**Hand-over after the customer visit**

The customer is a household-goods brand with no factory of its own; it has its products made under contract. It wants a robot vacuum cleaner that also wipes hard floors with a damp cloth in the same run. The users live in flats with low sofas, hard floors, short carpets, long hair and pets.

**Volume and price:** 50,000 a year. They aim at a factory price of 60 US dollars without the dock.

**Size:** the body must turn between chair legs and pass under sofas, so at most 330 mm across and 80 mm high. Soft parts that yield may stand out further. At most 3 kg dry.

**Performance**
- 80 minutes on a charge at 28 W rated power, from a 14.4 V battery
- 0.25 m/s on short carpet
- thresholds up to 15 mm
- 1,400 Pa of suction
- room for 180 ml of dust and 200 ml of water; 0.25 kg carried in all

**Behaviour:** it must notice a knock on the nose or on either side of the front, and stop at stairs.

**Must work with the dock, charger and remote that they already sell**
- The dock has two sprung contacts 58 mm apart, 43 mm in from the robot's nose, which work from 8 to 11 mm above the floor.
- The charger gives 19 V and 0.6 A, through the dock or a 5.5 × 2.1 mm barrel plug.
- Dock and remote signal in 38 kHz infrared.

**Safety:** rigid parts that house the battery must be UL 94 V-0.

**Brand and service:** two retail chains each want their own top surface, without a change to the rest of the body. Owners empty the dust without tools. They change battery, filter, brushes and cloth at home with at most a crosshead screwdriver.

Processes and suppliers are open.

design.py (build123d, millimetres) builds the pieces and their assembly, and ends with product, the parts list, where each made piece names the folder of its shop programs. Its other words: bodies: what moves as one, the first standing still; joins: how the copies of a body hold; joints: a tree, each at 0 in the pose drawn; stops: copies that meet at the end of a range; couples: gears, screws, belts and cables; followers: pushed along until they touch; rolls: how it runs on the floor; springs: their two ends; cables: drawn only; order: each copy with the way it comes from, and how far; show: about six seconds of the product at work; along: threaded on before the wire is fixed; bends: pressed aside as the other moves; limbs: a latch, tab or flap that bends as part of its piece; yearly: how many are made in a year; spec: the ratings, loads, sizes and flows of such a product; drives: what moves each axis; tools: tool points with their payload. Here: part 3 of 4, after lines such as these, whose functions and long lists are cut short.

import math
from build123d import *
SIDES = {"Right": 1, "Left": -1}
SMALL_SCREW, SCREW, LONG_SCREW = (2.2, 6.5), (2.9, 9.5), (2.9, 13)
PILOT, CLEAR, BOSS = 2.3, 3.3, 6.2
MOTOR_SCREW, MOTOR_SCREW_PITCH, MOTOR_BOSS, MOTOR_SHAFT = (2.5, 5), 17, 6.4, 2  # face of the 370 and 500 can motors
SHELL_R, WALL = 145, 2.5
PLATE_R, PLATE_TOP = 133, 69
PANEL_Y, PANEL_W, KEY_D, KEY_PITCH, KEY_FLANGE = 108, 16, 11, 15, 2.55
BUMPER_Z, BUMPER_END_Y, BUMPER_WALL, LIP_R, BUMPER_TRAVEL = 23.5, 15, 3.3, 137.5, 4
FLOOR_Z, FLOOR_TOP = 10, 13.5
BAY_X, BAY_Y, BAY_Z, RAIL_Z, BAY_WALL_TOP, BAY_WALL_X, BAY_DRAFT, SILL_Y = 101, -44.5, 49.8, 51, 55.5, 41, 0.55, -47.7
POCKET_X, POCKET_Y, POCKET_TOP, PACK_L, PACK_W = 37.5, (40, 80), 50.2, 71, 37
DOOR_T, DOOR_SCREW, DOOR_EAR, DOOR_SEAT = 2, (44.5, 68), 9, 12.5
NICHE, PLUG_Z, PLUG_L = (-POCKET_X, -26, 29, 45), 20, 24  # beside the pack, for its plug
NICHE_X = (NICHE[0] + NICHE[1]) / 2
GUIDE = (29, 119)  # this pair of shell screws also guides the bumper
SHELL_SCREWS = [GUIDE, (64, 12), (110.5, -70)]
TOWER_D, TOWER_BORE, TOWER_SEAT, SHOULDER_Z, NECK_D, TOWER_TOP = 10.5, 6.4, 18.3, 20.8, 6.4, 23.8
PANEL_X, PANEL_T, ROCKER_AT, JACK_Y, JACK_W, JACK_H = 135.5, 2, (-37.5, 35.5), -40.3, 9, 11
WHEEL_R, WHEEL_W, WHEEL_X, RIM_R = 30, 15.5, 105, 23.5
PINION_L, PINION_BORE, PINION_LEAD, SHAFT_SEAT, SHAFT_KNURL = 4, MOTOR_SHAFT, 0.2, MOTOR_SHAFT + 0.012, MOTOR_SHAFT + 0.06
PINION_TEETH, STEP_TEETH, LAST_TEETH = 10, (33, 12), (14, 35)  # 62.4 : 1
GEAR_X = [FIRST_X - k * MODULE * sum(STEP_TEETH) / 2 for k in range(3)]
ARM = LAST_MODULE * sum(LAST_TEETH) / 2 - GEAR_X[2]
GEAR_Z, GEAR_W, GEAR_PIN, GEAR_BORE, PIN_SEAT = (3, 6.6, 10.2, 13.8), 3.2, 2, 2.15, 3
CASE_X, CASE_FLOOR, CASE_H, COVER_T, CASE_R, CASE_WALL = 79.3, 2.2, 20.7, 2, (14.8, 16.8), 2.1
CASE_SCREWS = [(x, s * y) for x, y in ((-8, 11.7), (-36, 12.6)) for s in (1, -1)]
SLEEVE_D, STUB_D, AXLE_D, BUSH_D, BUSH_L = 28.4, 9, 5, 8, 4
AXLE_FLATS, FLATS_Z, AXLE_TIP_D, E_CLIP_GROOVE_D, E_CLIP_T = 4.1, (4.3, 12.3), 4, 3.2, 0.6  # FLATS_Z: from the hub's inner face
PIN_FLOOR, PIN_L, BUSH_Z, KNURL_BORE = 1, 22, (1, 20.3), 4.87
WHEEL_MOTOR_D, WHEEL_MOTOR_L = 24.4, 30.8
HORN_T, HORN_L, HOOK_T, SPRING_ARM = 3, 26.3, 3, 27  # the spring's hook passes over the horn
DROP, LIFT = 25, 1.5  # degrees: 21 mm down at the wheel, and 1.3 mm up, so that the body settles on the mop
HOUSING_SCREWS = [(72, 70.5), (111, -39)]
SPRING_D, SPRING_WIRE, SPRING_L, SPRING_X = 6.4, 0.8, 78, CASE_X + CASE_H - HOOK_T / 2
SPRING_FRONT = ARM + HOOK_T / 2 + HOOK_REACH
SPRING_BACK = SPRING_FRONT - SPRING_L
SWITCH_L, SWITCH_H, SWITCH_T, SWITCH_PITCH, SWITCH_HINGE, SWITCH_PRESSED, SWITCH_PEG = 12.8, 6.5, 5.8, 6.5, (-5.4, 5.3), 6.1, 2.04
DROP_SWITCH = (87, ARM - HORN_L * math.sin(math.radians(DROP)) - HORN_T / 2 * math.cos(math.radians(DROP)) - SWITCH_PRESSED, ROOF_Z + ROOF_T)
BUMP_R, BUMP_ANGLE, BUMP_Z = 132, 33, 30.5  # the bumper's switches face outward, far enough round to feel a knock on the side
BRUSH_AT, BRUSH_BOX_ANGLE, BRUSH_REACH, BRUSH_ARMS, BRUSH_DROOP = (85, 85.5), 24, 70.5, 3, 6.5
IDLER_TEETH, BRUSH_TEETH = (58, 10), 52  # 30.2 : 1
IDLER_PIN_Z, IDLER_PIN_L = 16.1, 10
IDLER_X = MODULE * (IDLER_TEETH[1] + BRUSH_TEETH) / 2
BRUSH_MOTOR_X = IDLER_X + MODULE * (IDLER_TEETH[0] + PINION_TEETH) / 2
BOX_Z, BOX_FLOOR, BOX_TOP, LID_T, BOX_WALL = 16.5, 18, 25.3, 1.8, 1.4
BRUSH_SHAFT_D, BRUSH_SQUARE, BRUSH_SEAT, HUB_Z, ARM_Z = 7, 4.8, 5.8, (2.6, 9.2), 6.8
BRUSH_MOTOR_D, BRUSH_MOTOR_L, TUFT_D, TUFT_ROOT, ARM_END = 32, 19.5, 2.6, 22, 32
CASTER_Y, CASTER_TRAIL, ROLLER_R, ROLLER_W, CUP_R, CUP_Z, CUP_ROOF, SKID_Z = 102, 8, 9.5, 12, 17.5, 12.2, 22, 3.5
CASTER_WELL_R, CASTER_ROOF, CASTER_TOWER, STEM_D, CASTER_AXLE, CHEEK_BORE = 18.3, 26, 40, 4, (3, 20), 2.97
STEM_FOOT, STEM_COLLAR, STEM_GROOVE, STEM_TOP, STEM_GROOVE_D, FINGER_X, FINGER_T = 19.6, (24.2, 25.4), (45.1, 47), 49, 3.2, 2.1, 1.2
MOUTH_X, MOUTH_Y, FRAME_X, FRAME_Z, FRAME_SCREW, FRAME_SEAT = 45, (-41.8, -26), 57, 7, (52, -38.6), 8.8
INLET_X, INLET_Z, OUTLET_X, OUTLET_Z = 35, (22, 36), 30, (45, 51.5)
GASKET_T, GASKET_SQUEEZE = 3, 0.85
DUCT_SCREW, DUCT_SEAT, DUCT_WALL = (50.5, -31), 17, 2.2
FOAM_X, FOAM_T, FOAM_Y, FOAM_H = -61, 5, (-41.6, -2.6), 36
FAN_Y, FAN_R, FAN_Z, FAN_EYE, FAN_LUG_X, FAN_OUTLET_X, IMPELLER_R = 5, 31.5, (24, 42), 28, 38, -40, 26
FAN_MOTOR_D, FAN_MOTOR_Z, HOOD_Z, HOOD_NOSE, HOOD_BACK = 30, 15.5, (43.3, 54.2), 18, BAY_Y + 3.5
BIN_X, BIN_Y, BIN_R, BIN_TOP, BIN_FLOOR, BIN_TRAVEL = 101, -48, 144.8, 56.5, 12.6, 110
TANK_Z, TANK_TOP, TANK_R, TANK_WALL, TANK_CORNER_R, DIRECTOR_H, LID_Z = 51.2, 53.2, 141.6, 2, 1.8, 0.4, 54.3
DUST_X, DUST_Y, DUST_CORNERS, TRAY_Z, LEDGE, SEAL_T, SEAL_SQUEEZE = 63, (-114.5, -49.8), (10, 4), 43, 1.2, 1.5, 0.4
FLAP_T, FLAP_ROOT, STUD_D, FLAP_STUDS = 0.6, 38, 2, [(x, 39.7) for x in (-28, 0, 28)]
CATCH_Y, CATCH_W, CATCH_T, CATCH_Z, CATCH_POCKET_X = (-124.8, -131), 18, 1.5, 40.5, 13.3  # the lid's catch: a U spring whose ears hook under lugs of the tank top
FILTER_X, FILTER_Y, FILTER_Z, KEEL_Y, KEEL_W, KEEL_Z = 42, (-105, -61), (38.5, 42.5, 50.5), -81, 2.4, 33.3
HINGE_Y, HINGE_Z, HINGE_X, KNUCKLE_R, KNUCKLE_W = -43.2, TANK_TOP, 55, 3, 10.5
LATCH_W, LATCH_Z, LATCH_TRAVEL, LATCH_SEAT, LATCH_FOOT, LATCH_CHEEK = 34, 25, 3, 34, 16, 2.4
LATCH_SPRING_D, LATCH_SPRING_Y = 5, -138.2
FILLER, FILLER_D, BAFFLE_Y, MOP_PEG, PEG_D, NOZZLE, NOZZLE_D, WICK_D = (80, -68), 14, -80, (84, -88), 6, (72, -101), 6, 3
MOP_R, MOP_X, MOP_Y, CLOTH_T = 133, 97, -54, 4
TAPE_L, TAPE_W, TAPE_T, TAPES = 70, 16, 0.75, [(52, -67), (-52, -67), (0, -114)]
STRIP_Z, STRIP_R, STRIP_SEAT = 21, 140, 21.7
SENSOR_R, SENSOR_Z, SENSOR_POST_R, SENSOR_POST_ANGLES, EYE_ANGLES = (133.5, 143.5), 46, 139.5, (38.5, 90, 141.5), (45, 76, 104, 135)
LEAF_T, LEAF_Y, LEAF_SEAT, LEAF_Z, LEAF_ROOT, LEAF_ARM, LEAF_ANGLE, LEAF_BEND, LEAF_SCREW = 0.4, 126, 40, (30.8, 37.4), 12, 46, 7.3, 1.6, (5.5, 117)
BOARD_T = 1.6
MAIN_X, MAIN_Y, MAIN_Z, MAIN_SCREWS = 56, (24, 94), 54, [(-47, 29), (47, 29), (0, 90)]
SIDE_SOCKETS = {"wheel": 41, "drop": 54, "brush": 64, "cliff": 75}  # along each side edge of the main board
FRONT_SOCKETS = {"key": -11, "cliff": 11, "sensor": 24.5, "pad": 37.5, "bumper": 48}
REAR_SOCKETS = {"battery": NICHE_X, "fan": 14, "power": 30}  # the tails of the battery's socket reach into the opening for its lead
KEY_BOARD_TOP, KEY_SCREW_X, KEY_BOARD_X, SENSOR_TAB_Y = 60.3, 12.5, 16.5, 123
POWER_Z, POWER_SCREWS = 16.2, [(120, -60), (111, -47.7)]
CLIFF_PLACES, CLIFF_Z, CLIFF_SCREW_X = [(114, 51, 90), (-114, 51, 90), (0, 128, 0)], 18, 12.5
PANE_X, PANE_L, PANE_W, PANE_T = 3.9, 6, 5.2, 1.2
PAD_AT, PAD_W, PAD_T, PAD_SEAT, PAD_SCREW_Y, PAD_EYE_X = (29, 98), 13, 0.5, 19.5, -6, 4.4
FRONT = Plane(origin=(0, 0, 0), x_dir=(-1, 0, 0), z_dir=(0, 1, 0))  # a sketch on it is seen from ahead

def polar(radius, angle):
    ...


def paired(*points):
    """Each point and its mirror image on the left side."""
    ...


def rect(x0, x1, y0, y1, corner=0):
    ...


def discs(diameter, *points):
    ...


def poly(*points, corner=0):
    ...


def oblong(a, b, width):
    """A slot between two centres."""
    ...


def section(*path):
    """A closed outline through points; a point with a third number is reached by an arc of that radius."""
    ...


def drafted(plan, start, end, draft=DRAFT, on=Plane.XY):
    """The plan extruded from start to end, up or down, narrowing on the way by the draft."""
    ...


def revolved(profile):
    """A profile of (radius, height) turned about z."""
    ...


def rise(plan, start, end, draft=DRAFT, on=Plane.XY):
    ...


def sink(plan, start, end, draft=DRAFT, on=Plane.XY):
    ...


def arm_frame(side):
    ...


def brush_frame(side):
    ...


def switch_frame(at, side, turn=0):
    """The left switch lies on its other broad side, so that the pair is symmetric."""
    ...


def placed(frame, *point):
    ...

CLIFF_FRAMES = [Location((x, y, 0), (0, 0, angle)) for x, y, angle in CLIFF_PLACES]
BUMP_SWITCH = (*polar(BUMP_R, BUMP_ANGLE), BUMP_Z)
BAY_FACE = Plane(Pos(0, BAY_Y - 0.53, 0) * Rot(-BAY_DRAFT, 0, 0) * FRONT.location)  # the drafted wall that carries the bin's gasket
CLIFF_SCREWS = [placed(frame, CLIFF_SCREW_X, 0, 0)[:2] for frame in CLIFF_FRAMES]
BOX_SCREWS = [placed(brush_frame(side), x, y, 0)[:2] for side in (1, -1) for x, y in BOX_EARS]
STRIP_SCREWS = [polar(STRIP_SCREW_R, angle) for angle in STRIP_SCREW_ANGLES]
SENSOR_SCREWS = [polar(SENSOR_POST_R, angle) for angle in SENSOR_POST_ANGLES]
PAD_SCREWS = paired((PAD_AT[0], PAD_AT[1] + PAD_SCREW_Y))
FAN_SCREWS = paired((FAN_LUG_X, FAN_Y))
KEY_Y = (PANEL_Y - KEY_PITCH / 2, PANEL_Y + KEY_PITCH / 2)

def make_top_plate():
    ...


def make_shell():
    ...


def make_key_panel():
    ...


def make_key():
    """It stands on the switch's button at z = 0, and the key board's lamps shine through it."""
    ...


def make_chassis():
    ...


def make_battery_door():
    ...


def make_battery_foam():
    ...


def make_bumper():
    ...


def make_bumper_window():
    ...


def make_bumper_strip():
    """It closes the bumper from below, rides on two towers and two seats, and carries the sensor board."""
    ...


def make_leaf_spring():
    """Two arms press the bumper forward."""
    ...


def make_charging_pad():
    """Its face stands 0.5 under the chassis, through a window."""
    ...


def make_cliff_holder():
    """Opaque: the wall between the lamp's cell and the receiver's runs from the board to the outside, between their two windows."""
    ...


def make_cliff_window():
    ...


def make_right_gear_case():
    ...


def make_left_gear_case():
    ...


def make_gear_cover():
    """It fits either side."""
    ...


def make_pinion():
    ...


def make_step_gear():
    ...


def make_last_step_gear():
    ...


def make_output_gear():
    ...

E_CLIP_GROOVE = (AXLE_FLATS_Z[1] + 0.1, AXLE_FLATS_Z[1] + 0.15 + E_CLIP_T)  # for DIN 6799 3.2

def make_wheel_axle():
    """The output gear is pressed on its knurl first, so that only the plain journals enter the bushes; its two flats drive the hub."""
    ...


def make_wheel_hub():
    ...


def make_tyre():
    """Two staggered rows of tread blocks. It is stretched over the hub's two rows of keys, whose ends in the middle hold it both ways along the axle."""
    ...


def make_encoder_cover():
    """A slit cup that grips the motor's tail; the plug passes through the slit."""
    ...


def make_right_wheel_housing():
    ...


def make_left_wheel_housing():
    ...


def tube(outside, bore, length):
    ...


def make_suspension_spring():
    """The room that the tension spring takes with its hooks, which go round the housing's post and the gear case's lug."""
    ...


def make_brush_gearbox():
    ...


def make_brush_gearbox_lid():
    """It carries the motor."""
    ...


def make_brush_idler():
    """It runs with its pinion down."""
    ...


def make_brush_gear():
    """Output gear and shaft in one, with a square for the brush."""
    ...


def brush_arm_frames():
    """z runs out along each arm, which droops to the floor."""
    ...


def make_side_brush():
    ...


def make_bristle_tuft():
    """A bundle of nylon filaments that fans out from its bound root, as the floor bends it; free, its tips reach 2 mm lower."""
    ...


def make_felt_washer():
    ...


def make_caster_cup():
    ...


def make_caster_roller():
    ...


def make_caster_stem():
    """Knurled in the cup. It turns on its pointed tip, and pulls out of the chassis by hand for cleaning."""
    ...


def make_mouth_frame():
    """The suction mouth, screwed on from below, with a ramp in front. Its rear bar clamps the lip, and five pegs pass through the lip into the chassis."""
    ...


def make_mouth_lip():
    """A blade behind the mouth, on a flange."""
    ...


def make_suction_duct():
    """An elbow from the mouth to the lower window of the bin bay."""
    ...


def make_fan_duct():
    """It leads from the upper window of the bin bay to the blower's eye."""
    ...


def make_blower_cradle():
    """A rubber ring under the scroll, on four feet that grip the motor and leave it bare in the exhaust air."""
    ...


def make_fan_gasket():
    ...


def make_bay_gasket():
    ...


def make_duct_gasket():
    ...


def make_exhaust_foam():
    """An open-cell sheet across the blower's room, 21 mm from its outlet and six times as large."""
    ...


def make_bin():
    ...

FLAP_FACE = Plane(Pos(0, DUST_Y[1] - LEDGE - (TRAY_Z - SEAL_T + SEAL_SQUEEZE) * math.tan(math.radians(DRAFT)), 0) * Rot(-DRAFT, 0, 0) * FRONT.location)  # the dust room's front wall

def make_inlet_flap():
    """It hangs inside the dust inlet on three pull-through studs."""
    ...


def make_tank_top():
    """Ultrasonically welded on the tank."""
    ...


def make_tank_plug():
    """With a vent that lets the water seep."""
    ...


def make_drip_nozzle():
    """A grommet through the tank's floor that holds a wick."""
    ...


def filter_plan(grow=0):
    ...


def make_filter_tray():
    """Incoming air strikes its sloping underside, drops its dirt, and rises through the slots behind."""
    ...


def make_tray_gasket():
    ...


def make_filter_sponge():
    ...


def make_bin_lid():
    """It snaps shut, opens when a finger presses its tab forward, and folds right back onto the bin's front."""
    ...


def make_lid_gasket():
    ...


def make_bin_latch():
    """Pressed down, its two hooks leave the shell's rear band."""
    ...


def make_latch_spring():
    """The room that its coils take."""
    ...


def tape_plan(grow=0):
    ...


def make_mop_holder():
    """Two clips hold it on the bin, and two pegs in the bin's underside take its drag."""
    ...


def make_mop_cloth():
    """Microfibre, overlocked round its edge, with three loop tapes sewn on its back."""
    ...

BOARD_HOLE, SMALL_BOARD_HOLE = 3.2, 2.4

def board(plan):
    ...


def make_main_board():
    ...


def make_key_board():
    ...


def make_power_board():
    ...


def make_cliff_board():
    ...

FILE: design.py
def make_sensor_board():
    (inner, outer), end = SENSOR_R, SENSOR_POST_ANGLES[0] - 2
    arc = section(polar(inner, end), polar(outer, end), (*polar(outer, 180 - end), -outer), polar(inner, 180 - end), (*polar(inner, 100), inner), (-18, SENSOR_TAB_Y), (18, SENSOR_TAB_Y), polar(inner, 80), (*polar(inner, end + 1), inner))
    return board(arc - discs(SMALL_BOARD_HOLE, *SENSOR_SCREWS))


# ---------------------------------------------------------------- bought parts

def pan_screw(diameter, length, head, height, pointed):
    r, tip = diameter / 2, 0.8 * diameter if pointed else 0.3
    with BuildPart() as screw:
        add(revolved(poly((0, -length), (0.2 * r if pointed else 0.76 * r, -length), (r, tip - length), (r, 0), (head / 2, 0), (head / 2, 0.5 * height), (0.32 * head, height), (0, height))))
        arm = 0.27 * head
        sink(rect(-arm, arm, -0.3, 0.3) + rect(-0.3, 0.3, -arm, arm), height, 0.45 * height, 0)
    return screw.part


def make_small_screw():
    return pan_screw(*SMALL_SCREW, 4.2, 1.83, True)


def make_screw():
    return pan_screw(*SCREW, 5.5, 2.4, True)

def make_long_screw():
    return pan_screw(*LONG_SCREW, 5.5, 2.4, True)


def make_motor_screw():
    """With a thread-locking patch."""
    return pan_screw(*MOTOR_SCREW, 5, 2.1, False)


def dowel(diameter, length):
    with BuildPart() as pin:
        Cylinder(diameter / 2, length, align=(Align.CENTER, Align.CENTER, Align.MIN))
        chamfer(pin.edges().filter_by(GeomType.CIRCLE), diameter / 10)
    return pin.part


def make_gear_pin():
    return dowel(GEAR_PIN, PIN_L)


def make_idler_pin():
    return dowel(GEAR_PIN, IDLER_PIN_L)


def grooved_pin(diameter, length, over):
    """ISO 8745: the ridges of three grooves swell over the upper half to this diameter."""
    r, end = diameter / 2, length - diameter / 10
    with BuildPart() as pin:
        add(dowel(diameter, length))
        ridge = drafted(poly((r - 0.2, length / 2), (r - 0.02, length / 2), (over / 2, end), (r - 0.2, end)), -0.2, 0.2, 0, Plane.XZ)
        add([Rot(0, 0, angle) * ridge for angle in (0, 120, 240)])
    return pin.part


def make_hinge_pin():
    return grooved_pin(GEAR_PIN, 8, 2.15)


def make_caster_axle():
    return grooved_pin(*CASTER_AXLE, 3.2)


def make_axle_bush():
    return tube(BUSH_D, AXLE_D + 0.02, BUSH_L)


def make_wheel_clip():
    with BuildPart() as clip:
        rise(discs(7) - discs(E_CLIP_GROOVE_D) - poly((0, 0), (-2.4, 3.5), (2.4, 3.5)), 0, E_CLIP_T, 0)
    return clip.part


MOTOR_HOLES = [(0, s * MOTOR_SCREW_PITCH / 2) for s in (1, -1)]


def can_motor(diameter, length):
    """The can lies under its face at z = 0."""
    with BuildPart() as motor:
        rise(discs(diameter), 0, -length, 0)
        chamfer(motor.edges().filter_by(GeomType.CIRCLE), 0.6)
        rise(discs(MOTOR_BOSS), 1.6, -length - 1, 0)
        sink(discs(diameter + 1) - discs(diameter - 0.5), 3.4 - length, 3 - length, 0)  # joint of can and end cap
        sink(discs(MOTOR_SCREW[0], *MOTOR_HOLES), 0, -4, 0)
        sink(discs(MOTOR_SHAFT + 0.06), 2, -length - 2, 0)
    return motor.part


def knurl_plan():
    """The pinion's seat on a motor shaft, with the four ridges of its knurl."""
    return discs(SHAFT_SEAT) + [Rot(0, 0, angle) * rect(-SHAFT_KNURL / 2, SHAFT_KNURL / 2, -0.12, 0.12) for angle in (0, 90)]


def make_wheel_motor():
    back = -WHEEL_MOTOR_L
    with BuildPart() as motor:
        add(can_motor(WHEEL_MOTOR_D, WHEEL_MOTOR_L))
        rise(rect(-1, 1, -10, -9.5) + rect(-1, 1, 9.5, 10), back, back - 1.2, 0)  # terminals, which carry the encoder's board
        rise(discs(23) - discs(4), back - 1.2, back - 2.2, 0)
        rise(rect(-2, 2, -9, -6.3) + rect(-4.5, 4.5, 6.3, 10.3), back - 2.2, back - 5.2, 0)  # Hall sensor and 5-way socket
    return motor.part


def make_wheel_motor_shaft():
    with BuildPart() as shaft:
        rise(discs(MOTOR_SHAFT), 8, -WHEEL_MOTOR_L - 5.2, 0)
        rise(knurl_plan(), 2.6, 6.4, 0)
        rise(discs(11), -WHEEL_MOTOR_L - 2.8, -WHEEL_MOTOR_L - 5, 0)  # the encoder's magnet
    return shaft.part


def make_brush_motor():
    with BuildPart() as motor:
        add(can_motor(BRUSH_MOTOR_D, BRUSH_MOTOR_L))
        rise(rect(-1, 1, -7.2, -6.8) + rect(-1, 1, 6.8, 7.2), -BRUSH_MOTOR_L, -BRUSH_MOTOR_L - 2.5, 0)  # solder tags
    return motor.part


def make_brush_motor_shaft():
    with BuildPart() as shaft:
        rise(discs(MOTOR_SHAFT), 7, -BRUSH_MOTOR_L, 0)
        rise(knurl_plan(), 2.3, 6.1, 0)
    return shaft.part


def scroll_plan(grow=0):
    r = FAN_R + grow
    return discs(2 * r) + rect(FAN_OUTLET_X + grow, 0, -r, -13 + grow)


def make_blower():
    z0, z1 = FAN_Z
    with BuildPart() as blower:
        rise(scroll_plan(), z0, z1, 0)
        rise(oblong((-FAN_LUG_X, 0), (FAN_LUG_X, 0), 8), z1 - 2, z1, 0)
        sink(scroll_plan(-1.6), z0 + 1.6, z1 - 1.6, 0)
        sink(discs(FAN_EYE) + discs(CLEAR, *paired((FAN_LUG_X, 0))), z1 - 2, z1, 0)
        rise(discs(FAN_MOTOR_D), z0, FAN_MOTOR_Z, 0)  # the brushless motor with its driver
        sink(discs(3.06), z0 + 2, FAN_MOTOR_Z + 1.5, 0)
    return blower.part


def make_impeller():
    z0, z1 = FAN_Z
    blade = section(polar(12.5, 0), (*polar(IMPELLER_R - 0.2, 42), -20), polar(IMPELLER_R - 0.2, 44.5), (*polar(12.5, 5), 20))
    with BuildPart() as impeller:
        add(revolved(poly((0, FAN_MOTOR_Z + 1.6), (1.5, FAN_MOTOR_Z + 1.6), (1.5, z0 + 2.2), (IMPELLER_R, z0 + 2.2), (IMPELLER_R, z0 + 3.4), (8, z0 + 3.4), (3, z0 + 9), (0, z0 + 9))))
        rise(Sketch() + [Rot(0, 0, 40 * k) * blade for k in range(9)], z0 + 3.4, z1 - 3.2, 0)
        rise(discs(2 * IMPELLER_R) - discs(FAN_EYE), z1 - 3.2, z1 - 2.2, 0)
    return impeller.part


def make_battery():
    """Four 18650 cells, two by two, with their protection board, in a sleeve."""
    with BuildPart() as pack:
        rise(rect(-PACK_W / 2, PACK_W / 2, 0, PACK_W, 9.2), -PACK_L / 2, PACK_L / 2, 0, Plane.YZ)
    return pack.part


def make_battery_plug():
    with BuildPart() as plug:
        rise(rect(-5, 5, -3, 3, 0.5), 0, PLUG_L, 0)
        rise(rect(-2, 2, 3, 4.6), 6, 16, 0)  # latch
    return plug.part


def make_tape():
    """One half of a hook-and-loop pair, as thick as it is when closed."""
    with BuildPart() as tape:
        rise(tape_plan(), 0, TAPE_T, 0)
    return tape.part


def make_wick():
    """It meters the water: about 1 ml a minute from each nozzle."""
    with BuildPart() as wick:
        rise(discs(WICK_D), 0, 10, 0)
    return wick.part


def make_filter():
    """Pleated paper in a card frame."""
    (y0, y1), height = FILTER_Y, FILTER_Z[2] - FILTER_Z[1]
    crests = [(-FILTER_X + 1 + 2.05 * k, 0.3 + (height - 1.2) * (k % 2)) for k in range(41)]
    with BuildPart() as pack:
        rise(filter_plan() - filter_plan(-1.5), 0, height, 0)
        rise(poly(*crests, *[(x, z + 0.8) for x, z in crests[::-1]]), y0 + 1, y1 - 1, 0, FRONT)
    return pack.part


def make_switch_case():
    with BuildPart() as case:
        rise(rect(-SWITCH_L / 2, SWITCH_L / 2, -1.5, SWITCH_H - 1.5, 0.4) - discs(2, *paired((SWITCH_PITCH / 2, 0))), 0, SWITCH_T, 0)
        rise(discs(1.5, SWITCH_HINGE), 0.4, SWITCH_T - 0.4, 0)  # ears of the lever
        sink(discs(1.6, SWITCH_HINGE), SWITCH_T / 2 - 1.7, SWITCH_T / 2 + 1.7, 0)
        sink(discs(0.7, SWITCH_HINGE), 0.4, SWITCH_T - 0.4, 0)
        sink(rect(-2.75, -0.25, 2.2, 6), SWITCH_T / 2 - 0.85, SWITCH_T / 2 + 0.85, 0)  # the plunger's guide
        rise(Sketch() + [rect(x - 0.25, x + 0.25, -5, -1.5) for x in (-5.08, 0, 5.08)], SWITCH_T / 2 - 0.6, SWITCH_T / 2 + 0.6, 0)  # terminals
    return case.part


def make_switch_lever():
    with BuildPart() as lever:
        rise(Pos(*SWITCH_HINGE) * Rot(0, 0, 12.5) * (discs(1.2) + rect(0, 10.8, -0.15, 0.15)), SWITCH_T / 2 - 1.6, SWITCH_T / 2 + 1.6, 0)
        rise(discs(0.6, SWITCH_HINGE), 0.5, SWITCH_T - 0.5, 0)
        rise(discs(1.6, (1.5, SWITCH_T / 2)), 4, 6.06, 0, FRONT)  # plunger
    return lever.part


def make_key_switch():
    with BuildPart() as body:
        rise(rect(-3, 3, -3, 3), 0, 3.5, 0)
        rise(rect(-4.5, 4.5, 1.9, 2.6) + rect(-4.5, 4.5, -2.6, -1.9), 0, 0.3, 0)
        sink(discs(3.6), 3.5, 2.2, 0)
    return body.part


def make_key_switch_button():
    with BuildPart() as button:
        rise(discs(3.5), 2.45, 4.3, 0)
    return button.part


def make_infrared_receiver():
    """It stands on its board at z = 0 and looks out along x."""
    with BuildPart() as receiver:
        rise(rect(-3.2, -1.2, -3.4, 3.4) + discs(2.4, (-1.2, 0)), 0, 3, 0)
    return receiver.part


def make_power_switch():
    """The rim seats on the panel at z = 0."""
    with BuildPart() as housing:
        rise(rect(-7.5, 7.5, -5.25, 5.25, 0.8), 0, 1.5, 0)
        rise(rect(-6.7, 6.7, -4.2, 4.2), 0, -10.5, 0)
        rise(poly((-7.2, -2.3), (7.2, -2.3), (6.6, -6), (-6.6, -6)), -2, 2, 0, FRONT)  # snap wings
        rise(rect(-0.25, 0.25, -1.4, 1.4) + rect(4.75, 5.25, -1.4, 1.4), -10.5, -16.5, 0)  # tabs
        sink(rect(-5.9, 5.9, -3.6, 3.6), 1.5, -3, 0)
        rise(discs(1.4, (0, 0.75)), -3.7, 3.7, 0, FRONT)  # the rocker's pivot
    return housing.part


def make_power_rocker():
    with BuildPart() as rocker:
        rise(Pos(0, 0.75) * Rot(0, 0, 11) * (poly((-5.2, -1.6), (5.2, -1.6), (5.2, 2), (0, 1.5), (-5.2, 2)) - discs(1.5)), -3.45, 3.45, 0, FRONT)
    return rocker.part


# ---------------------------------------------------------------- places

FLIP = Rot(180, 0, 0)
ARMS, BRUSHES = [arm_frame(side) for side in SIDES.values()], [brush_frame(side) for side in SIDES.values()]
SWITCHES = [switch_frame(at, side, turn) for at, turn in ((DROP_SWITCH, 0), (BUMP_SWITCH, BUMP_ANGLE - 90)) for side in SIDES.values()]
SWITCH_NAMES = ["right drop switch", "left drop switch", "right bumper switch", "left bumper switch"]
HUBS = [arm * Pos(-ARM, 0, WHEEL_X - CASE_X) for arm in ARMS]
WHEEL_MOTORS = [arm * Rot(0, 0, 180 * k) for k, arm in enumerate(ARMS)]  # both with the socket upward
BRUSH_MOTORS = [frame * Pos(BRUSH_MOTOR_X, 0, BOX_TOP + LID_T) * FLIP for frame in BRUSHES]
BRUSH_HUBS = [frame * Rot(0, 0, -135 * side) for frame, side in zip(BRUSHES, SIDES.values())]
CASTER = Pos(0, CASTER_Y, 0)
ROLLER = CASTER * Pos(0, -CASTER_TRAIL, ROLLER_R) * Rot(0, 90, 0)
ROCKER = Plane(origin=(PANEL_X, *ROCKER_AT), x_dir=(0, -1, 0), z_dir=(1, 0, 0)).location
KEYS = [Pos(0, y, KEY_BOARD_TOP) for y in KEY_Y]
KEY_SWITCH_H = 4.3
PLUG_AT = (NICHE_X, NICHE[2] + 4)


def at(points, z, turn=Rot()):
    return [Pos(x, y, z) * turn for x, y in points]


def copies(piece, places):
    return [place * piece for place in places]


if __name__ == "__main__":
    small_screw, screw, long_screw, motor_screw = make_small_screw(), make_screw(), make_long_screw(), make_motor_screw()
    assembly = Compound(children=[
        Pos() * make_chassis(),  # Chassis-1
        Pos() * make_shell(),  # Shell-1
        Pos() * make_top_plate(),  # Top plate-1
        *copies(long_screw, at(paired(*SHELL_SCREWS), TOWER_SEAT, FLIP)),  # Shell screw
        Pos() * make_key_panel(),  # Key panel-1
        *copies(make_key(), [key * Pos(0, 0, KEY_SWITCH_H) for key in KEYS]),  # Key
        *copies(make_key_switch(), KEYS),  # Key switch
        *copies(make_key_switch_button(), KEYS),  # Key switch button
        Pos(0, 0, KEY_BOARD_TOP - BOARD_T) * make_key_board(),  # Key board-1
        *copies(small_screw, at(paired((KEY_SCREW_X, PANEL_Y)), KEY_BOARD_TOP - BOARD_T, FLIP)),  # Key board screw
        Pos() * make_bumper(),  # Bumper-1
        Pos() * make_bumper_window(),  # Bumper window-1
        Pos() * make_bumper_strip(),  # Bumper strip-1
        *copies(small_screw, at(STRIP_SCREWS, STRIP_SEAT, FLIP)),  # Strip screw
        Pos(0, 0, SENSOR_Z) * make_sensor_board(),  # Sensor board-1
        *copies(small_screw, at(SENSOR_SCREWS, SENSOR_Z + BOARD_T)),  # Sensor board screw
        *copies(make_infrared_receiver(), [Rot(0, 0, angle) * Pos(SENSOR_R[1] - 1.5, 0, SENSOR_Z + BOARD_T) for angle in EYE_ANGLES]),  # Infrared receiver
        Pos() * make_leaf_spring(),  # Leaf spring-1
        *copies(small_screw, at(paired(LEAF_SCREW), LEAF_SEAT + LEAF_T)),  # Leaf screw
        *copies(make_switch_case(), SWITCHES),  # Microswitch
        *copies(make_switch_lever(), SWITCHES),  # Microswitch lever
        ARMS[0] * make_right_gear_case(),  # Right gear case-1
        ARMS[1] * make_left_gear_case(),  # Left gear case-1
        *copies(make_gear_cover(), ARMS),  # Gear cover
        *copies(small_screw, [arm * place for arm in ARMS for place in at(CASE_SCREWS, CASE_H + COVER_T)]),  # Cover screw
        *copies(make_wheel_motor(), WHEEL_MOTORS),  # Wheel motor
        *copies(make_wheel_motor_shaft(), WHEEL_MOTORS),  # Wheel motor shaft
        *copies(make_encoder_cover(), WHEEL_MOTORS),  # Encoder cover
        *copies(motor_screw, [arm * place for arm in ARMS for place in at(MOTOR_HOLES, CASE_FLOOR)]),  # Wheel motor screw
        *copies(make_pinion(), [arm * Pos(0, 0, CASE_FLOOR + 0.2) for arm in ARMS] + [motor * Pos(0, 0, LID_T + 0.3) for motor in BRUSH_MOTORS]),  # Pinion
        *copies(make_gear_pin(), [arm * Pos(x, 0, PIN_FLOOR) for arm in ARMS for x in GEAR_X]),  # Gear pin
        *copies(make_step_gear(), [arm * Pos(GEAR_X[k], 0, GEAR_Z[k]) for arm in ARMS for k in (0, 1)]),  # Step gear
        *copies(make_last_step_gear(), [arm * Pos(GEAR_X[2], 0, GEAR_Z[2]) for arm in ARMS]),  # Last step gear
        *copies(make_output_gear(), [arm * Pos(-ARM, 0, GEAR_Z[3]) for arm in ARMS]),  # Output gear
        *copies(make_axle_bush(), [arm * Pos(-ARM, 0, z) for arm in ARMS for z in BUSH_Z]),  # Axle bush
        *copies(make_wheel_axle(), [arm * Pos(-ARM, 0, 0) for arm in ARMS]),  # Wheel axle
        *copies(make_wheel_hub(), HUBS),  # Wheel hub
        *copies(make_tyre(), HUBS),  # Tyre
        *copies(make_wheel_clip(), [arm * Pos(-ARM, 0, E_CLIP_GROOVE[0] + 0.02) for arm in ARMS]),  # Wheel clip
        Pos() * make_right_wheel_housing(),  # Right wheel housing-1
        Pos() * make_left_wheel_housing(),  # Left wheel housing-1
        *copies(screw, at(paired(*HOUSING_SCREWS), WHEEL_R + WALL)),  # Housing screw
        *copies(make_suspension_spring(), at(paired((SPRING_X, SPRING_BACK)), WHEEL_R + SPRING_ARM, Rot(-90, 0, 0))),  # Suspension spring
        *copies(make_brush_gearbox(), BRUSHES),  # Brush gearbox
        *copies(make_brush_gearbox_lid(), BRUSHES),  # Brush gearbox lid
        *copies(screw, at(BOX_SCREWS, BOX_TOP + LID_T)),  # Gearbox screw
        *copies(make_brush_motor(), BRUSH_MOTORS),  # Brush motor
        *copies(make_brush_motor_shaft(), BRUSH_MOTORS),  # Brush motor shaft
        *copies(motor_screw, [motor * place for motor in BRUSH_MOTORS for place in at(MOTOR_HOLES, LID_T)]),  # Brush motor screw
        *copies(make_idler_pin(), [frame * Pos(IDLER_X, 0, IDLER_PIN_Z) for frame in BRUSHES]),  # Idler pin
        *copies(make_brush_idler(), [frame * Pos(IDLER_X, 0, BOX_TOP - 0.5) * FLIP for frame in BRUSHES]),  # Brush idler
        *copies(make_brush_gear(), BRUSHES),  # Brush gear
        *copies(make_felt_washer(), at(paired(BRUSH_AT), HUB_Z[1])),  # Felt washer
        *copies(make_side_brush(), BRUSH_HUBS),  # Side brush
        *copies(make_bristle_tuft(), [hub * arm for hub in BRUSH_HUBS for arm in brush_arm_frames()]),  # Bristle tuft
        *copies(small_screw, at(paired(BRUSH_AT), BRUSH_SEAT - 1.5, FLIP)),  # Brush screw
        CASTER * make_caster_cup(),  # Caster cup-1
        CASTER * make_caster_stem(),  # Caster stem-1
        ROLLER * make_caster_roller(),  # Caster roller-1
        ROLLER * Pos(0, 0, -CASTER_AXLE[1] / 2) * make_caster_axle(),  # Caster axle-1
        Pos() * make_mouth_frame(),  # Mouth frame-1
        Pos() * make_mouth_lip(),  # Mouth lip-1
        *copies(small_screw, at(paired(FRAME_SCREW), FRAME_SEAT, FLIP)),  # Mouth screw
        Pos() * make_suction_duct(),  # Suction duct-1
        *copies(small_screw, at(paired(DUCT_SCREW), DUCT_SEAT + 1.6)),  # Duct screw
        Pos(0, FAN_Y, 0) * make_blower_cradle(),  # Blower cradle-1
        Pos(0, FAN_Y, 0) * make_blower(),  # Blower-1
        Pos(0, FAN_Y, 0) * make_impeller(),  # Impeller-1
        Pos(0, FAN_Y, FAN_Z[1]) * make_fan_gasket(),  # Fan gasket-1
        Pos(0, BAY_Y + 2.25, 0) * FRONT.location * make_duct_gasket(),  # Duct gasket-1
        Pos() * make_fan_duct(),  # Fan duct-1
        *copies(long_screw, at(FAN_SCREWS, HOOD_Z[0] + 1.8)),  # Blower screw
        Pos(FOAM_X, 0, FLOOR_TOP) * Rot(0, -90, 0) * make_exhaust_foam(),  # Exhaust foam-1
        BAY_FACE.location * Pos(0, 0, -GASKET_T) * make_bay_gasket(),  # Bay gasket-1
        Pos() * make_bin(),  # Bin-1
        FLAP_FACE.location * make_inlet_flap(),  # Inlet flap-1
        Pos() * make_tank_top(),  # Tank top-1
        Pos(*FILLER, TANK_TOP) * make_tank_plug(),  # Tank plug-1
        *copies(make_drip_nozzle(), at(paired(NOZZLE), 0)),  # Drip nozzle
        *copies(make_wick(), at(paired(NOZZLE), CLOTH_T)),  # Wick
        Pos() * make_filter_tray(),  # Filter tray-1
        Pos(0, 0, TRAY_Z - SEAL_T) * make_tray_gasket(),  # Tray gasket-1
        Pos(0, 0, FILTER_Z[0]) * make_filter_sponge(),  # Filter sponge-1
        Pos(0, 0, FILTER_Z[1]) * make_filter(),  # Filter-1
        Pos() * make_bin_lid(),  # Bin lid-1
        Pos(0, 0, LID_Z - SEAL_T) * make_lid_gasket(),  # Lid gasket-1
        *copies(make_hinge_pin(), [Pos(side * (HINGE_X - 4.5), HINGE_Y, HINGE_Z) * Rot(0, side * 90, 0) for side in SIDES.values()]),  # Hinge pin
        Pos() * make_bin_latch(),  # Bin latch-1
        Pos(0, LATCH_SPRING_Y, BIN_FLOOR) * make_latch_spring(),  # Latch spring-1
        Pos() * make_mop_holder(),  # Mop holder-1
        *copies(make_tape(), at(TAPES, CLOTH_T + TAPE_T)),  # Hook tape
        *copies(make_tape(), at(TAPES, CLOTH_T)),  # Loop tape
        Pos() * make_mop_cloth(),  # Mop cloth-1
        Pos(0, sum(POCKET_Y) / 2, POCKET_TOP - PACK_W) * make_battery(),  # Battery-1
        Pos(*PLUG_AT, PLUG_Z) * make_battery_plug(),  # Battery plug-1
        Pos(0, sum(POCKET_Y) / 2, FLOOR_Z + DOOR_T) * make_battery_foam(),  # Battery foam-1
        Pos() * make_battery_door(),  # Battery door-1
        *copies(screw, at(paired(DOOR_SCREW), DOOR_SEAT, FLIP)),  # Door screw
        Pos(0, 0, MAIN_Z) * make_main_board(),  # Main board-1
        *copies(screw, at(MAIN_SCREWS, MAIN_Z + BOARD_T)),  # Main board screw
        Pos(0, 0, POWER_Z) * make_power_board(),  # Power board-1
        *copies(small_screw, at(POWER_SCREWS, POWER_Z + BOARD_T)),  # Power board screw
        ROCKER * make_power_switch(),  # Power switch-1
        ROCKER * make_power_rocker(),  # Power rocker-1
        *copies(make_cliff_holder(), CLIFF_FRAMES),  # Cliff sensor holder
        *copies(make_cliff_window(), [frame * Rot(0, 0, turn) * Pos(PANE_X, 0, FLOOR_Z) for frame in CLIFF_FRAMES for turn in (0, 180)]),  # Cliff sensor window
        *copies(make_cliff_board(), [frame * Pos(0, 0, CLIFF_Z) for frame in CLIFF_FRAMES]),  # Cliff sensor board
        *copies(small_screw, at(CLIFF_SCREWS, CLIFF_Z + BOARD_T)),  # Cliff screw
        *copies(make_charging_pad(), at(paired(PAD_AT), 0)),  # Charging pad
        *copies(small_screw, at(PAD_SCREWS, PAD_SEAT + PAD_T)),  # Pad screw
    ])


# ---------------------------------------------------------------- product

UP, DOWN, AHEAD, BACK, RIGHT, LEFT = [0, 0, 1], [0, 0, -1], [0, 1, 0], [0, -1, 0], [1, 0, 0], [-1, 0, 0]
WHITE, BLACK, SMOKE, NATURAL, GREY = "#f4f1ec plastic", "#121214 plastic", "#0c0d12 plastic", "#ece8dc plastic", "#8a8c90 plastic"
BLEND, FLAME_SAFE, NYLON, POM = "PC-ABS", "PC-ABS V0", "PA6-GF30", "acetal (POM)"

MADE = {
    "Chassis": (FLAME_SAFE, BLACK), "Shell": (FLAME_SAFE, WHITE), "Top plate": (BLEND, WHITE), "Key panel": ("PC", SMOKE), "Key": ("PC", SMOKE), "Battery door": (FLAME_SAFE, BLACK),
    "Bumper": (BLEND, WHITE), "Bumper window": ("PC", SMOKE), "Bumper strip": (BLEND, BLACK), "Leaf spring": ("stainless spring steel 301", "stainless steel"),
    "Right gear case": (NYLON, BLACK), "Left gear case": (NYLON, BLACK), "Gear cover": (NYLON, BLACK), "Pinion": ("brass C360", "brass"),
    "Step gear": (POM, NATURAL), "Last step gear": (POM, NATURAL), "Output gear": (POM, NATURAL), "Wheel axle": ("cold-heading steel C10C", "zinc steel"),
    "Encoder cover": (BLEND, BLACK), "Wheel hub": (POM, GREY), "Tyre": ("rubber NR", "black rubber"), "Right wheel housing": (BLEND, BLACK), "Left wheel housing": (BLEND, BLACK), "Suspension spring": ("spring steel", "steel"),
    "Brush gearbox": (BLEND, BLACK), "Brush gearbox lid": (BLEND, BLACK), "Brush idler": (POM, NATURAL), "Brush gear": (POM, NATURAL), "Felt washer": ("felt", "grey felt"), "Side brush": ("TPU", BLACK),
    "Caster cup": (POM, BLACK), "Caster roller": (POM, NATURAL), "Caster stem": ("cold-heading steel C10C", "zinc steel"),
    "Mouth frame": (BLEND, GREY), "Mouth lip": ("rubber EPDM", "grey rubber"), "Suction duct": (BLEND, BLACK), "Fan duct": (BLEND, BLACK),
    "Fan gasket": ("foam", "black foam"), "Duct gasket": ("foam", "black foam"), "Tray gasket": ("foam", "black foam"), "Bay gasket": ("foam", "black foam"), "Exhaust foam": ("foam", "grey foam"), "Battery foam": ("foam", "black foam"), "Blower cradle": ("rubber EPDM", "black rubber"),
    "Bin": (BLEND, SMOKE), "Tank top": (BLEND, SMOKE), "Tank plug": ("silicone", "blue rubber"), "Drip nozzle": ("silicone", "white rubber"), "Inlet flap": ("silicone", "grey rubber"),
    "Filter tray": (BLEND, GREY), "Filter sponge": ("foam", "grey foam"), "Bin lid": ("PC", "clear"), "Lid gasket": ("foam", "black foam"),
    "Bin latch": (POM, BLACK), "Latch spring": ("stainless steel 304", "stainless steel"), "Mop holder": (BLEND, BLACK), "Mop cloth": ("fabric", "grey fabric"),
    "Main board": ("FR4", "green"), "Key board": ("FR4", "green"), "Power board": ("FR4", "green"), "Sensor board": ("FR4", "green"), "Cliff sensor board": ("FR4", "green"),
    "Cliff sensor holder": (BLEND, BLACK), "Cliff sensor window": ("PC", SMOKE), "Charging pad": ("brass C260", "nickel"),
}
STANDARD = {
    "TAPPING 2.2x6.5": ["Key board screw", "Strip screw", "Sensor board screw", "Leaf screw", "Cover screw", "Brush screw", "Duct screw", "Mouth screw", "Power board screw", "Cliff screw", "Pad screw"],
    "TAPPING 2.9x9.5": ["Housing screw", "Gearbox screw", "Door screw", "Main board screw"], "TAPPING 2.9x13": ["Shell screw", "Blower screw"],
    "ISO7045 M2.5x5": ["Wheel motor screw", "Brush motor screw"], "ISO2338 2x22": ["Gear pin"], "ISO2338 2x10": ["Idler pin"], "DIN6799 3.2": ["Wheel clip"],
}
WHEEL_MOTOR = "brushed DC motor 370, 12 V, 6000 rpm, 18 mN m stall, with Hall encoder and suppression capacitors"
BRUSH_MOTOR = "brushed DC motor 500, 12 V, 5000 rpm, 6 mN m stall, with suppression capacitors"
BLOWER = "brushless fan motor 14.4 V 18 W, 18000 rpm, 1600 Pa, with impeller, scroll, driver and Hall tachometer"
MICROSWITCH = "lever microswitch 12.8 x 6.5 x 5.8, 1 A, solder pins"
KEY_SWITCH = "tactile switch 6 x 6 x 4.3, surface mount, 1.6 N"
ROCKER_SWITCH = "rectangular rocker switch 15 x 10.5, cut-out 13.5 x 8.5, 1-pole, 3 A"
TAPE = "hook-and-loop tape 16 wide, cut 70 long: self-adhesive hook, sew-on loop"
UNITS = {
    "Wheel motor": (WHEEL_MOTOR, "steel", "zinc steel", 56), "Wheel motor shaft": (WHEEL_MOTOR, "steel", "steel", 2),
    "Brush motor": (BRUSH_MOTOR, "steel", "zinc steel", 45), "Brush motor shaft": (BRUSH_MOTOR, "steel", "steel", 0.6),
    "Blower": (BLOWER, "pbt", GREY, 120), "Impeller": (BLOWER, "pbt", BLACK, 15),
    "Microswitch": (MICROSWITCH, "pbt", BLACK, 0.5), "Microswitch lever": (MICROSWITCH, "stainless steel 301", "stainless steel", 0.1),
    "Key switch": (KEY_SWITCH, "pa6", BLACK, 0.25), "Key switch button": (KEY_SWITCH, "pom", GREY, 0.025),
    "Infrared receiver": ("infrared receiver module 38 kHz, 6.8 x 3.2 x 3, surface mount, side view", "FR4", SMOKE, 0.1),
    "Power switch": (ROCKER_SWITCH, "pa66", BLACK, 1.4), "Power rocker": (ROCKER_SWITCH, "pa66", BLACK, 0.5),
    "Battery": ("lithium-ion battery pack 14.4 V 2.6 Ah, 4 x 18650, with protection board and thermistor", "pvc", "#1f56c4 plastic", 200),
    "Hinge pin": ("grooved pin 2 x 8, ISO 8745, stainless", "stainless steel 304", "stainless steel", 0.2), "Caster axle": ("grooved pin 3 x 20, ISO 8745", "steel", "zinc steel", 1.1),
    "Battery plug": ("in-line connector pair, Molex Micro-Fit 3.0, 3-way, latched, 5 A", "pa66", BLACK, 2), "Wick": ("bonded polyester fibre wick 3 x 10", "felt", "white felt", 0.02),
    "Axle bush": ("sintered bronze bush 5 x 8 x 4", "sintered bronze", "bronze", 0.8),
    "Hook tape": (TAPE, "fabric", "black fabric", 0.4), "Loop tape": (TAPE, "fabric", "black fabric", 0.3),
    "Bristle tuft": ("nylon bristle tuft 2.6 x 48", "PA6", "#e6dfcf plastic", 0.3),
    "Filter": ("pleated HEPA filter 84 x 44 x 8", "paper", "white paper", 6),
}

pieces = {name: {"folder": name.lower().replace(" ", "_"), "material": material, "finish": finish} for name, (material, finish) in MADE.items()}
pieces |= {name: {"bought": size} for size, names in STANDARD.items() for name in names}
pieces |= {name: dict(zip(("bought", "material", "finish", "grams"), unit)) for name, unit in UNITS.items()}
pieces["Leaf spring"]["flexible"] = pieces["Bristle tuft"]["flexible"] = True
for name in ("Wheel motor", "Brush motor"):
    pieces[name]["threads"] = [{"male": False, "d": MOTOR_SCREW[0], "pitch": 0.45, "from": [x, y, 0], "to": [x, y, -4]} for x, y in MOTOR_HOLES]


def names(piece, count, group=0):
    """The copies of a piece that belong to one of several like groups."""
    return [f"{piece}-{group * count + k + 1}" for k in range(count)]


def hinge(name, on, moves, point, axis, **more):
    return {"name": name, "type": "hinge", "on": on, "moves": moves, "at": list(point), "axis": axis, **more}


def slide(name, on, moves, point, axis, travel, **more):
    return {"name": name, "type": "slide", "on": on, "moves": moves, "at": list(point), "axis": axis, "range": [0, travel], **more}


def put(what, way, travel):
    return {"put": [what] if isinstance(what, str) else what, "from": way, "travel": travel}


def first(*what):
    return {"put": list(what)}


COLOURS = ("red", "black", "yellow", "white", "green", "blue", "orange", "grey")


def lead(cores, diameter, source, socket, *between, on="frame", colours=COLOURS, twist=0):
    """Wires that run side by side. source and socket are the middle of the terminals, the wires' way there, and the step from one terminal to the next.
    A lead whose two plugs face opposite ways twists by half a turn, so that each wire ends on its own pin."""
    points = [Vector(p) for p in (source[0], *between, socket[0])]
    ways = [Vector(source[1]), *[(b - a).normalized() for a, b in zip(points, points[2:])], Vector(socket[1])]
    steps = [Vector(socket[2])]
    for way in ways[-2:0:-1]:
        across = (steps[0] - way * steps[0].dot(way)).normalized()
        steps.insert(0, across.rotate(Axis((0, 0, 0), way), twist / (len(ways) - 1)) * (diameter + 0.05))
    steps.insert(0, Vector(source[2]) * math.copysign(1, Vector(source[2]).dot(steps[0])))
    short = lambda vector: [round(v, 2) for v in vector]
    return [{"d": diameter, "finish": f"{colours[k]} rubber",
             "through": [[on if p is points[0] else "frame", short(p + step * (k - (cores - 1) / 2)), short(way)] for p, way, step in zip(points, ways, steps)]} for k in range(cores)]


bodies = {
    "frame": ["Chassis-1"],
    "bumper": ["Bumper-1", "Bumper window-1", "Bumper strip-1", "Sensor board-1", *names("Infrared receiver", 4), *names("Strip screw", 4), *names("Sensor board screw", 3)],
    "bin": ["Bin-1", "Tank top-1", "Tank plug-1", "Filter tray-1", "Tray gasket-1", *names("Wick", 2), "Filter sponge-1", "Filter-1", "Mop holder-1", "Mop cloth-1", "Latch spring-1", *names("Drip nozzle", 2), *names("Hinge pin", 2),
            "Inlet flap-1", *names("Hook tape", 3), *names("Loop tape", 3)],
    "bin lid": ["Bin lid-1", "Lid gasket-1"], "bin latch": ["Bin latch-1"], "impeller": ["Impeller-1"], "rocker": ["Power rocker-1"],
    "caster": ["Caster cup-1", "Caster stem-1", "Caster axle-1"], "caster roller": ["Caster roller-1"],
    "dock key": ["Key-1", "Key switch button-1"], "start key": ["Key-2", "Key switch button-2"],
}

joins = [
    ["Top plate-1", "Shell-1", "glue"], ["Bumper window-1", "Bumper-1", "glue"],  # on thin double-sided tape, which isn't drawn; the foams below are self-adhesive
    *[[receiver, "Sensor board-1", "solder"] for receiver in names("Infrared receiver", 4)],
    ["Power switch-1", "Chassis-1", "snap"], ["Caster stem-1", "Caster cup-1", "press"], ["Caster axle-1", "Caster cup-1", "press"],
    ["Duct gasket-1", "Chassis-1", "glue"], ["Bay gasket-1", "Chassis-1", "glue"], ["Fan gasket-1", "Blower-1", "glue"],
    ["Blower cradle-1", "Blower-1", "press"], ["Battery foam-1", "Battery door-1", "glue"],
    ["Tank top-1", "Bin-1", "weld"], ["Tank plug-1", "Tank top-1", "press"], ["Lid gasket-1", "Bin lid-1", "glue"],
    ["Tray gasket-1", "Filter tray-1", "glue"], ["Filter-1", "Filter tray-1", "press"], ["Inlet flap-1", "Bin-1", "snap"], ["Mop holder-1", "Bin-1", "snap"],
    *[[tape, "Mop holder-1", "glue"] for tape in names("Hook tape", 3)], *[[tape, "Mop cloth-1", "sew"] for tape in names("Loop tape", 3)],
    *[[window, f"Cliff sensor holder-{k + 1}", "glue"] for k in range(3) for window in names("Cliff sensor window", 2, k)],
]
joints = [
    slide("bumper", "frame", "bumper", (0, GUIDE[1], STRIP_Z), BACK, BUMPER_TRAVEL),  # struck on a side it swings about the far tower: the near switch trips at 0.8 degrees, and a rib stops it at 1.1
    slide("bin latch", "bin", "bin latch", (0, -BIN_R, LATCH_SEAT), DOWN, LATCH_TRAVEL),
    slide("bin", "frame", "bin", (0, BIN_Y, TANK_Z), BACK, BIN_TRAVEL, comes_out=True, after={"bin latch": LATCH_TRAVEL}, holds_by=["Bin latch-1", "Shell-1"]),
    hinge("bin lid", "bin", "bin lid", (0, HINGE_Y, HINGE_Z), LEFT, range=[0, 270], after={"bin latch": LATCH_TRAVEL, "bin": 2 * BIN_TRAVEL, "lid catch": 7},
          lifted=True, holds_by=["Bin lid-1", "Tank top-1"]),
    hinge("fan", "frame", "impeller", (0, FAN_Y, FAN_Z[0]), DOWN),  # clockwise from above, toward the scroll's outlet
    hinge("caster swivel", "frame", "caster", (0, CASTER_Y, CASTER_ROOF), UP),
    hinge("caster roller", "caster", "caster roller", tuple(ROLLER.position), LEFT),
    hinge("power switch", "frame", "rocker", placed(ROCKER, 0, 0, 0.75), UP, range=[-22, 0], holds_by=["Power rocker-1", "Power switch-1"]),
    *[slide(key, "frame", key, (0, y, PLATE_TOP), DOWN, 0.25) for key, y in zip(("dock key", "start key"), KEY_Y)],
]
limbs = [
    {"name": "lid catch", "of": "Bin lid-1", "box": [[-CATCH_POCKET_X, CATCH_Y[1] - 2, CATCH_Z], [CATCH_POCKET_X, CATCH_Y[1] + 3, BIN_TOP + 0.1]], "at": [0, CATCH_Y[1] + 1.85, CATCH_Z], "axis": LEFT, "range": [0, 7]},
    {"name": "inlet flap", "of": "Inlet flap-1", "box": [[-INLET_X - 3, INLET_Z[0] - 3, -1], [INLET_X + 3, FLAP_ROOT - 0.1, 0.1]], "at": list(placed(FLAP_FACE.location, 0, FLAP_ROOT, -FLAP_T / 2)), "axis": LEFT, "range": [0, 60]},
    {"name": "caster catch", "of": "Chassis-1", "box": [[1.3, CASTER_Y - 2, CASTER_TOWER + 0.1], [4, CASTER_Y + 2, STEM_GROOVE[1] + 0.1]], "at": [FINGER_X + FINGER_T / 2, CASTER_Y, CASTER_TOWER], "axis": AHEAD, "range": [0, 4.5]},
]
stops = [{"joint": "bumper", "at": end, "between": ["Bumper strip-1", "Chassis-1"]} for end in (0, BUMPER_TRAVEL)]
stops += [{"joint": "bin latch", "at": 0, "between": ["Bin latch-1", "Tank top-1"]}, {"joint": "bin latch", "at": LATCH_TRAVEL, "between": ["Bin latch-1", "Bin-1"]}]
springs = [{"copy": "Latch spring-1", "from": ["bin", [0, LATCH_SPRING_Y, BIN_FLOOR]], "to": ["bin latch", [0, LATCH_SPRING_Y, LATCH_SEAT]]}]
drives = [{"joint": "fan", "by": ["Blower-1", "Impeller-1"], "rated": 0.007, "peak": 0.015, "speed": 18000 * 6}]
couples, followers, wheel_steps, brush_steps, cables = [], [], [], [], []

# Supply: the pack gives 14.4 V, 2 A running and 3.2 A with every drive at its limit, through 5 A plugs, 0.5 mm2 wires and a 5 A fuse, to a MOSFET on the main board.
# The rocker switch only drives that MOSFET's gate; off, it cuts every drive, on the charger too. A converter behind it makes 3.3 V, 0.3 A for the key, sensor and cliff boards.
# The 19 V charge input comes from the jack or the two pads, through a resettable fuse, to a charger chip that feeds the pack's side of the MOSFET: 0.6 A, 16.8 V within 1 %, with the pack's thermistor.
# Both pads share one JST EH plug, which fits no other socket.
# Wheel motors (1.2 A stalled): a DRV8871 bridge each, which limits them to 0.5 A and so spares the gears; the Hall encoder shares the motor's 5-way lead. Brush motors (0.4 A): a low-side MOSFET each;
# the left socket is poled the other way round, so that like motors with like leads both sweep inward.
# Blower (1.3 A): its own driver, with speed and tachometer wires in a 4-way lead. Cliff sensors: a 3-way lead each to an analogue input.
# Drop and bumper switches: a 2-way lead each to a pulled-up input; a drop counts as a lift after 0.5 s, since a 15 mm step holds it for 0.25 s. Sensor board: 8-way lead. Key board: 5-way lead.
SOCKET_Z = MAIN_Z + BOARD_T + 2
KEY_SOCKET, POWER_SOCKET, ROCKER_PADS = (-KEY_BOARD_X, 120), (112, -58.5), [(116, -51), (120.6, -51)]
PH, GH, EH, MICRO_FIT, TERMINALS = 2, 1.25, 2.5, 3, 5.08  # pitches of JST PH, GH and EH plugs, of the battery's plugs, and of a microswitch


def front_socket(x, pitch):
    return (x, MAIN_Y[1], SOCKET_Z - 0.2), BACK, (pitch, 0, 0)


def rear_socket(name, pitch=PH):
    return (REAR_SOCKETS[name], MAIN_Y[0], SOCKET_Z), AHEAD, (pitch, 0, 0)


def terminals(switch, way):
    """A microswitch's common and make terminals, where a lead starts."""
    common, make = (Vector(placed(switch, x, -4.6, SWITCH_T / 2)) for x in (-TERMINALS, 0))
    return (common + make) / 2, way, make - common


for k, (Side, s) in enumerate(SIDES.items()):
    side, n, out, inward = Side.lower(), k + 1, [s, 0, 0], [-s, 0, 0]
    arm, wheel, brush = f"{side} arm", f"{side} wheel", f"{side} brush"
    case, housing = f"{Side} gear case-1", f"{Side} wheel housing-1"
    pins, bushes, steps = names("Gear pin", 3, k), names("Axle bush", 2, k), [*names("Step gear", 2, k), f"Last step gear-{n}"]

    # Wheel module: motor, pinion, three step gears, output gear, wheel
    bodies[arm] = [case, f"Gear cover-{n}", f"Wheel motor-{n}", f"Encoder cover-{n}", *pins, *bushes, *names("Cover screw", 4, k), *names("Wheel motor screw", 2, k)]
    bodies[wheel] = [f"Wheel hub-{n}", f"Tyre-{n}", f"Wheel axle-{n}", f"Output gear-{n}", f"Wheel clip-{n}"]
    bodies[f"{wheel} rotor"] = [f"Wheel motor shaft-{n}", f"Pinion-{n}"]
    train = [(f"{wheel} rotor", f"Pinion-{n}", 0), *[(f"{side} gear {i + 1}", gear, GEAR_X[i]) for i, gear in enumerate(steps)], (wheel, f"Output gear-{n}", -ARM)]
    bodies |= {name: [gear] for name, gear, _ in train[1:4]}
    joints += [hinge(arm, "frame", arm, (s * CASE_X, ARM, WHEEL_R), RIGHT, range=[-LIFT, DROP], lifted=True)]
    joints += [hinge(name, arm, name, placed(ARMS[k], x, 0, CASE_H / 2), LEFT) for name, _, x in train]
    ratios = [STEP_TEETH[0] / PINION_TEETH, STEP_TEETH[0] / STEP_TEETH[1], STEP_TEETH[0] / STEP_TEETH[1], LAST_TEETH[1] / LAST_TEETH[0]]
    couples += [{"follows": a[0], "drive": b[0], "ratio": -ratio, "between": [a[1], b[1]]} for a, b, ratio in zip(train, train[1:], ratios)][::-1]
    stops += [{"joint": arm, "at": end, "between": [case, housing]} for end in (-LIFT, DROP)]
    springs += [{"copy": f"Suspension spring-{n}", "from": ["frame", [s * SPRING_X, SPRING_BACK, WHEEL_R + SPRING_ARM]], "to": [arm, [s * SPRING_X, SPRING_FRONT, WHEEL_R + SPRING_ARM]]}]
    drives += [{"joint": wheel, "by": [f"Wheel motor-{n}", f"Wheel motor shaft-{n}"], "rated": 0.1, "peak": 0.3, "speed": 90 * 6}]
    joins += [[a, b, "press"] for a, b in [*[(pin, case) for pin in pins], (bushes[0], case), (bushes[1], f"Gear cover-{n}"), (f"Pinion-{n}", f"Wheel motor shaft-{n}"),
                                           (f"Encoder cover-{n}", f"Wheel motor-{n}"), (f"Output gear-{n}", f"Wheel axle-{n}"), (f"Wheel hub-{n}", f"Wheel axle-{n}"), (f"Tyre-{n}", f"Wheel hub-{n}")]]
    # Each pinion is pressed on while the tail of the motor's shaft stands on an anvil, so that the force passes through the shaft alone and not through the motor's bearings.
    wheel_steps += [{"group": f"{side} wheel module", "steps": [
        first(case), put(bushes[0], out, 22),
        {"group": f"{side} wheel motor", "steps": [first(f"Wheel motor-{n}", f"Wheel motor shaft-{n}"), put(f"Pinion-{n}", out, 10)]}, put(f"@{side} wheel motor", inward, 20), put(f"Encoder cover-{n}", inward, 12),
        put(names("Wheel motor screw", 2, k), out, 25), put(pins, out, 25), *[put(gear, out, 25) for gear in steps],
        {"group": f"{side} axle", "steps": [first(f"Wheel axle-{n}"), put(f"Output gear-{n}", inward, 22)]}, put(f"@{side} axle", out, 25),
        {"group": f"{side} cover", "steps": [first(f"Gear cover-{n}"), put(bushes[1], inward, 16)]}, put(f"@{side} cover", out, 25), put(names("Cover screw", 4, k), out, 10),
        {"group": f"{side} tyred hub", "steps": [first(f"Wheel hub-{n}"), put(f"Tyre-{n}", out, 20)]}, put(f"@{side} tyred hub", out, 20), {"put": [f"Wheel clip-{n}"], "path": [[0, 0, -5 * s], [6 * s, 0, 0]]}]},
        put(f"@{side} wheel module", UP, 65), put(housing, UP, 40)]

    # Side brush: motor, pinion, idler, output gear, brush
    tufts = names("Bristle tuft", BRUSH_ARMS, k)
    bodies[brush] = [f"Brush gear-{n}", f"Side brush-{n}", f"Brush screw-{n}", f"Felt washer-{n}", *tufts]
    bodies[f"{brush} idler"] = [f"Brush idler-{n}"]
    bodies[f"{brush} rotor"] = [f"Brush motor shaft-{n}", f"Pinion-{n + 2}"]
    joints += [hinge(name, "frame", name, placed(BRUSHES[k], x, 0, BOX_FLOOR), [0, 0, s]) for name, x in ((brush, 0), (f"{brush} idler", IDLER_X), (f"{brush} rotor", BRUSH_MOTOR_X))]
    couples += [{"follows": f"{brush} idler", "drive": brush, "ratio": -BRUSH_TEETH / IDLER_TEETH[1], "between": [f"Brush idler-{n}", f"Brush gear-{n}"]},
                {"follows": f"{brush} rotor", "drive": f"{brush} idler", "ratio": -IDLER_TEETH[0] / PINION_TEETH, "between": [f"Pinion-{n + 2}", f"Brush idler-{n}"]}]
    drives += [{"joint": brush, "by": [f"Brush motor-{n}", f"Brush motor shaft-{n}"], "rated": 0.03, "peak": 0.1, "speed": 150 * 6}]
    joins += [[f"Pinion-{n + 2}", f"Brush motor shaft-{n}", "press"], [f"Idler pin-{n}", f"Brush gearbox-{n}", "press"], *[[f"Side brush-{n}", tuft, "overmould"] for tuft in tufts]]
    brush_steps += [
        put(f"Brush gearbox-{n}", UP, 50), put(f"Idler pin-{n}", UP, 15), put(f"Brush gear-{n}", UP, 25), put(f"Brush idler-{n}", UP, 15),
        {"group": f"{side} brush motor", "steps": [first(f"Brush motor-{n}", f"Brush motor shaft-{n}"), put(f"Pinion-{n + 2}", DOWN, 8), put(f"Brush gearbox lid-{n}", DOWN, 12), put(names("Brush motor screw", 2, k), DOWN, 10)]},
        put(f"@{side} brush motor", UP, 40), put(names("Gearbox screw", 3, k), UP, 35), put(f"Felt washer-{n}", DOWN, 10),
        {"group": f"{side} side brush", "steps": [first(*tufts), {"put": [f"Side brush-{n}"], "in_place": "poured"}]},
        put(f"@{side} side brush", DOWN, 15), put(f"Brush screw-{n}", DOWN, 10)]  # the square carries the brush's torque; the screw only keeps it on

    joins += [[f"Microswitch-{n}", housing, "press"], [f"Microswitch-{n + 2}", "Chassis-1", "press"], [f"Key switch-{n}", "Key board-1", "solder"],
              [f"Drip nozzle-{n}", "Bin-1", "press"], [f"Wick-{n}", f"Drip nozzle-{n}", "press"], [f"Wheel clip-{n}", f"Wheel axle-{n}", "snap"], [f"Hinge pin-{n}", "Bin-1", "press"]]

    side_socket = lambda name, pitch: ((s * MAIN_X, SIDE_SOCKETS[name], SOCKET_Z), inward, (0, pitch, 0))
    tags = [Vector(placed(BRUSH_MOTORS[k], 0, y, -BRUSH_MOTOR_L - 1.8)) for y in (7, -7)]
    pad_x, bumper_x, eye_x = FRONT_SOCKETS["pad"] + s * EH / 2, s * FRONT_SOCKETS["bumper"], s * PAD_AT[0] + PAD_EYE_X
    cables += lead(5, 1.1, ((s * 44.8, ARM, 40.3), UP, (0, 1.5, 0)), side_socket("wheel", PH), (s * 52.5, 52, 49), (s * 66, 55.5, 48.5), (s * 74, 48, 52.5), (s * 66.5, 41.2, 57), on=arm)
    cables += lead(2, 0.9, terminals(SWITCHES[k], BACK), side_socket("drop", GH), (s * 78, 20, 54.4), (s * 70, 27, 56.5), (s * 69, 45, 60.5), (s * 63, 53.5, 58.5))
    cables += lead(2, 1.1, ((tags[0] + tags[1]) / 2, out, tags[0] - tags[1]), side_socket("brush", PH), (s * 68, 94, 50), (s * 73, 84, 53), (s * 71, 72, 54), (s * 64, 64.5, 57))
    cables += lead(3, 0.9, ((s * 114, 51, 24), UP, (0, GH, 0)), side_socket("cliff", GH), (s * 113.5, 55, 42), (s * 106, 65, 54), (s * 88, 72, 58), (s * 70, 75, 58), twist=180 * k)
    cables += lead(2, 0.9, terminals(SWITCHES[k + 2], UP), front_socket(bumper_x, GH), (s * 102, 77, 46), (s * 85, 94, 55.5), (s * 66, 107, 56.5), (s * 53, 107, 57.4), (bumper_x, 101, SOCKET_Z))
    pad_way = [(eye_x, 95, 31)] if s > 0 else [(-20, 94.5, 32), (0, 95.6, 33.5), (24, 98, 36)]  # the left pad's wire crosses behind the caster's socket
    cables += lead(1, 1.4, ((eye_x, PAD_AT[1] + PAD_SCREW_Y, 20), UP, (1, 0, 0)), front_socket(pad_x, EH), *pad_way, (pad_x - 3, 105, 44), (pad_x - 1, 106, 53), (pad_x, 100, SOCKET_Z - 0.3), colours=COLOURS[k:])

for k, name in enumerate(SWITCH_NAMES):
    bodies[name] = [f"Microswitch lever-{k + 1}"]
    joints += [hinge(name, "frame", name, placed(SWITCHES[k], *SWITCH_HINGE, SWITCH_T / 2), [0, 0, 1 if k % 2 else -1], range=[0, 10.5])]
    followers += [{"joint": name, "between": [f"Microswitch lever-{k + 1}", ("Right gear case-1", "Left gear case-1", "Bumper strip-1", "Bumper strip-1")[k]], "toward": -1}]
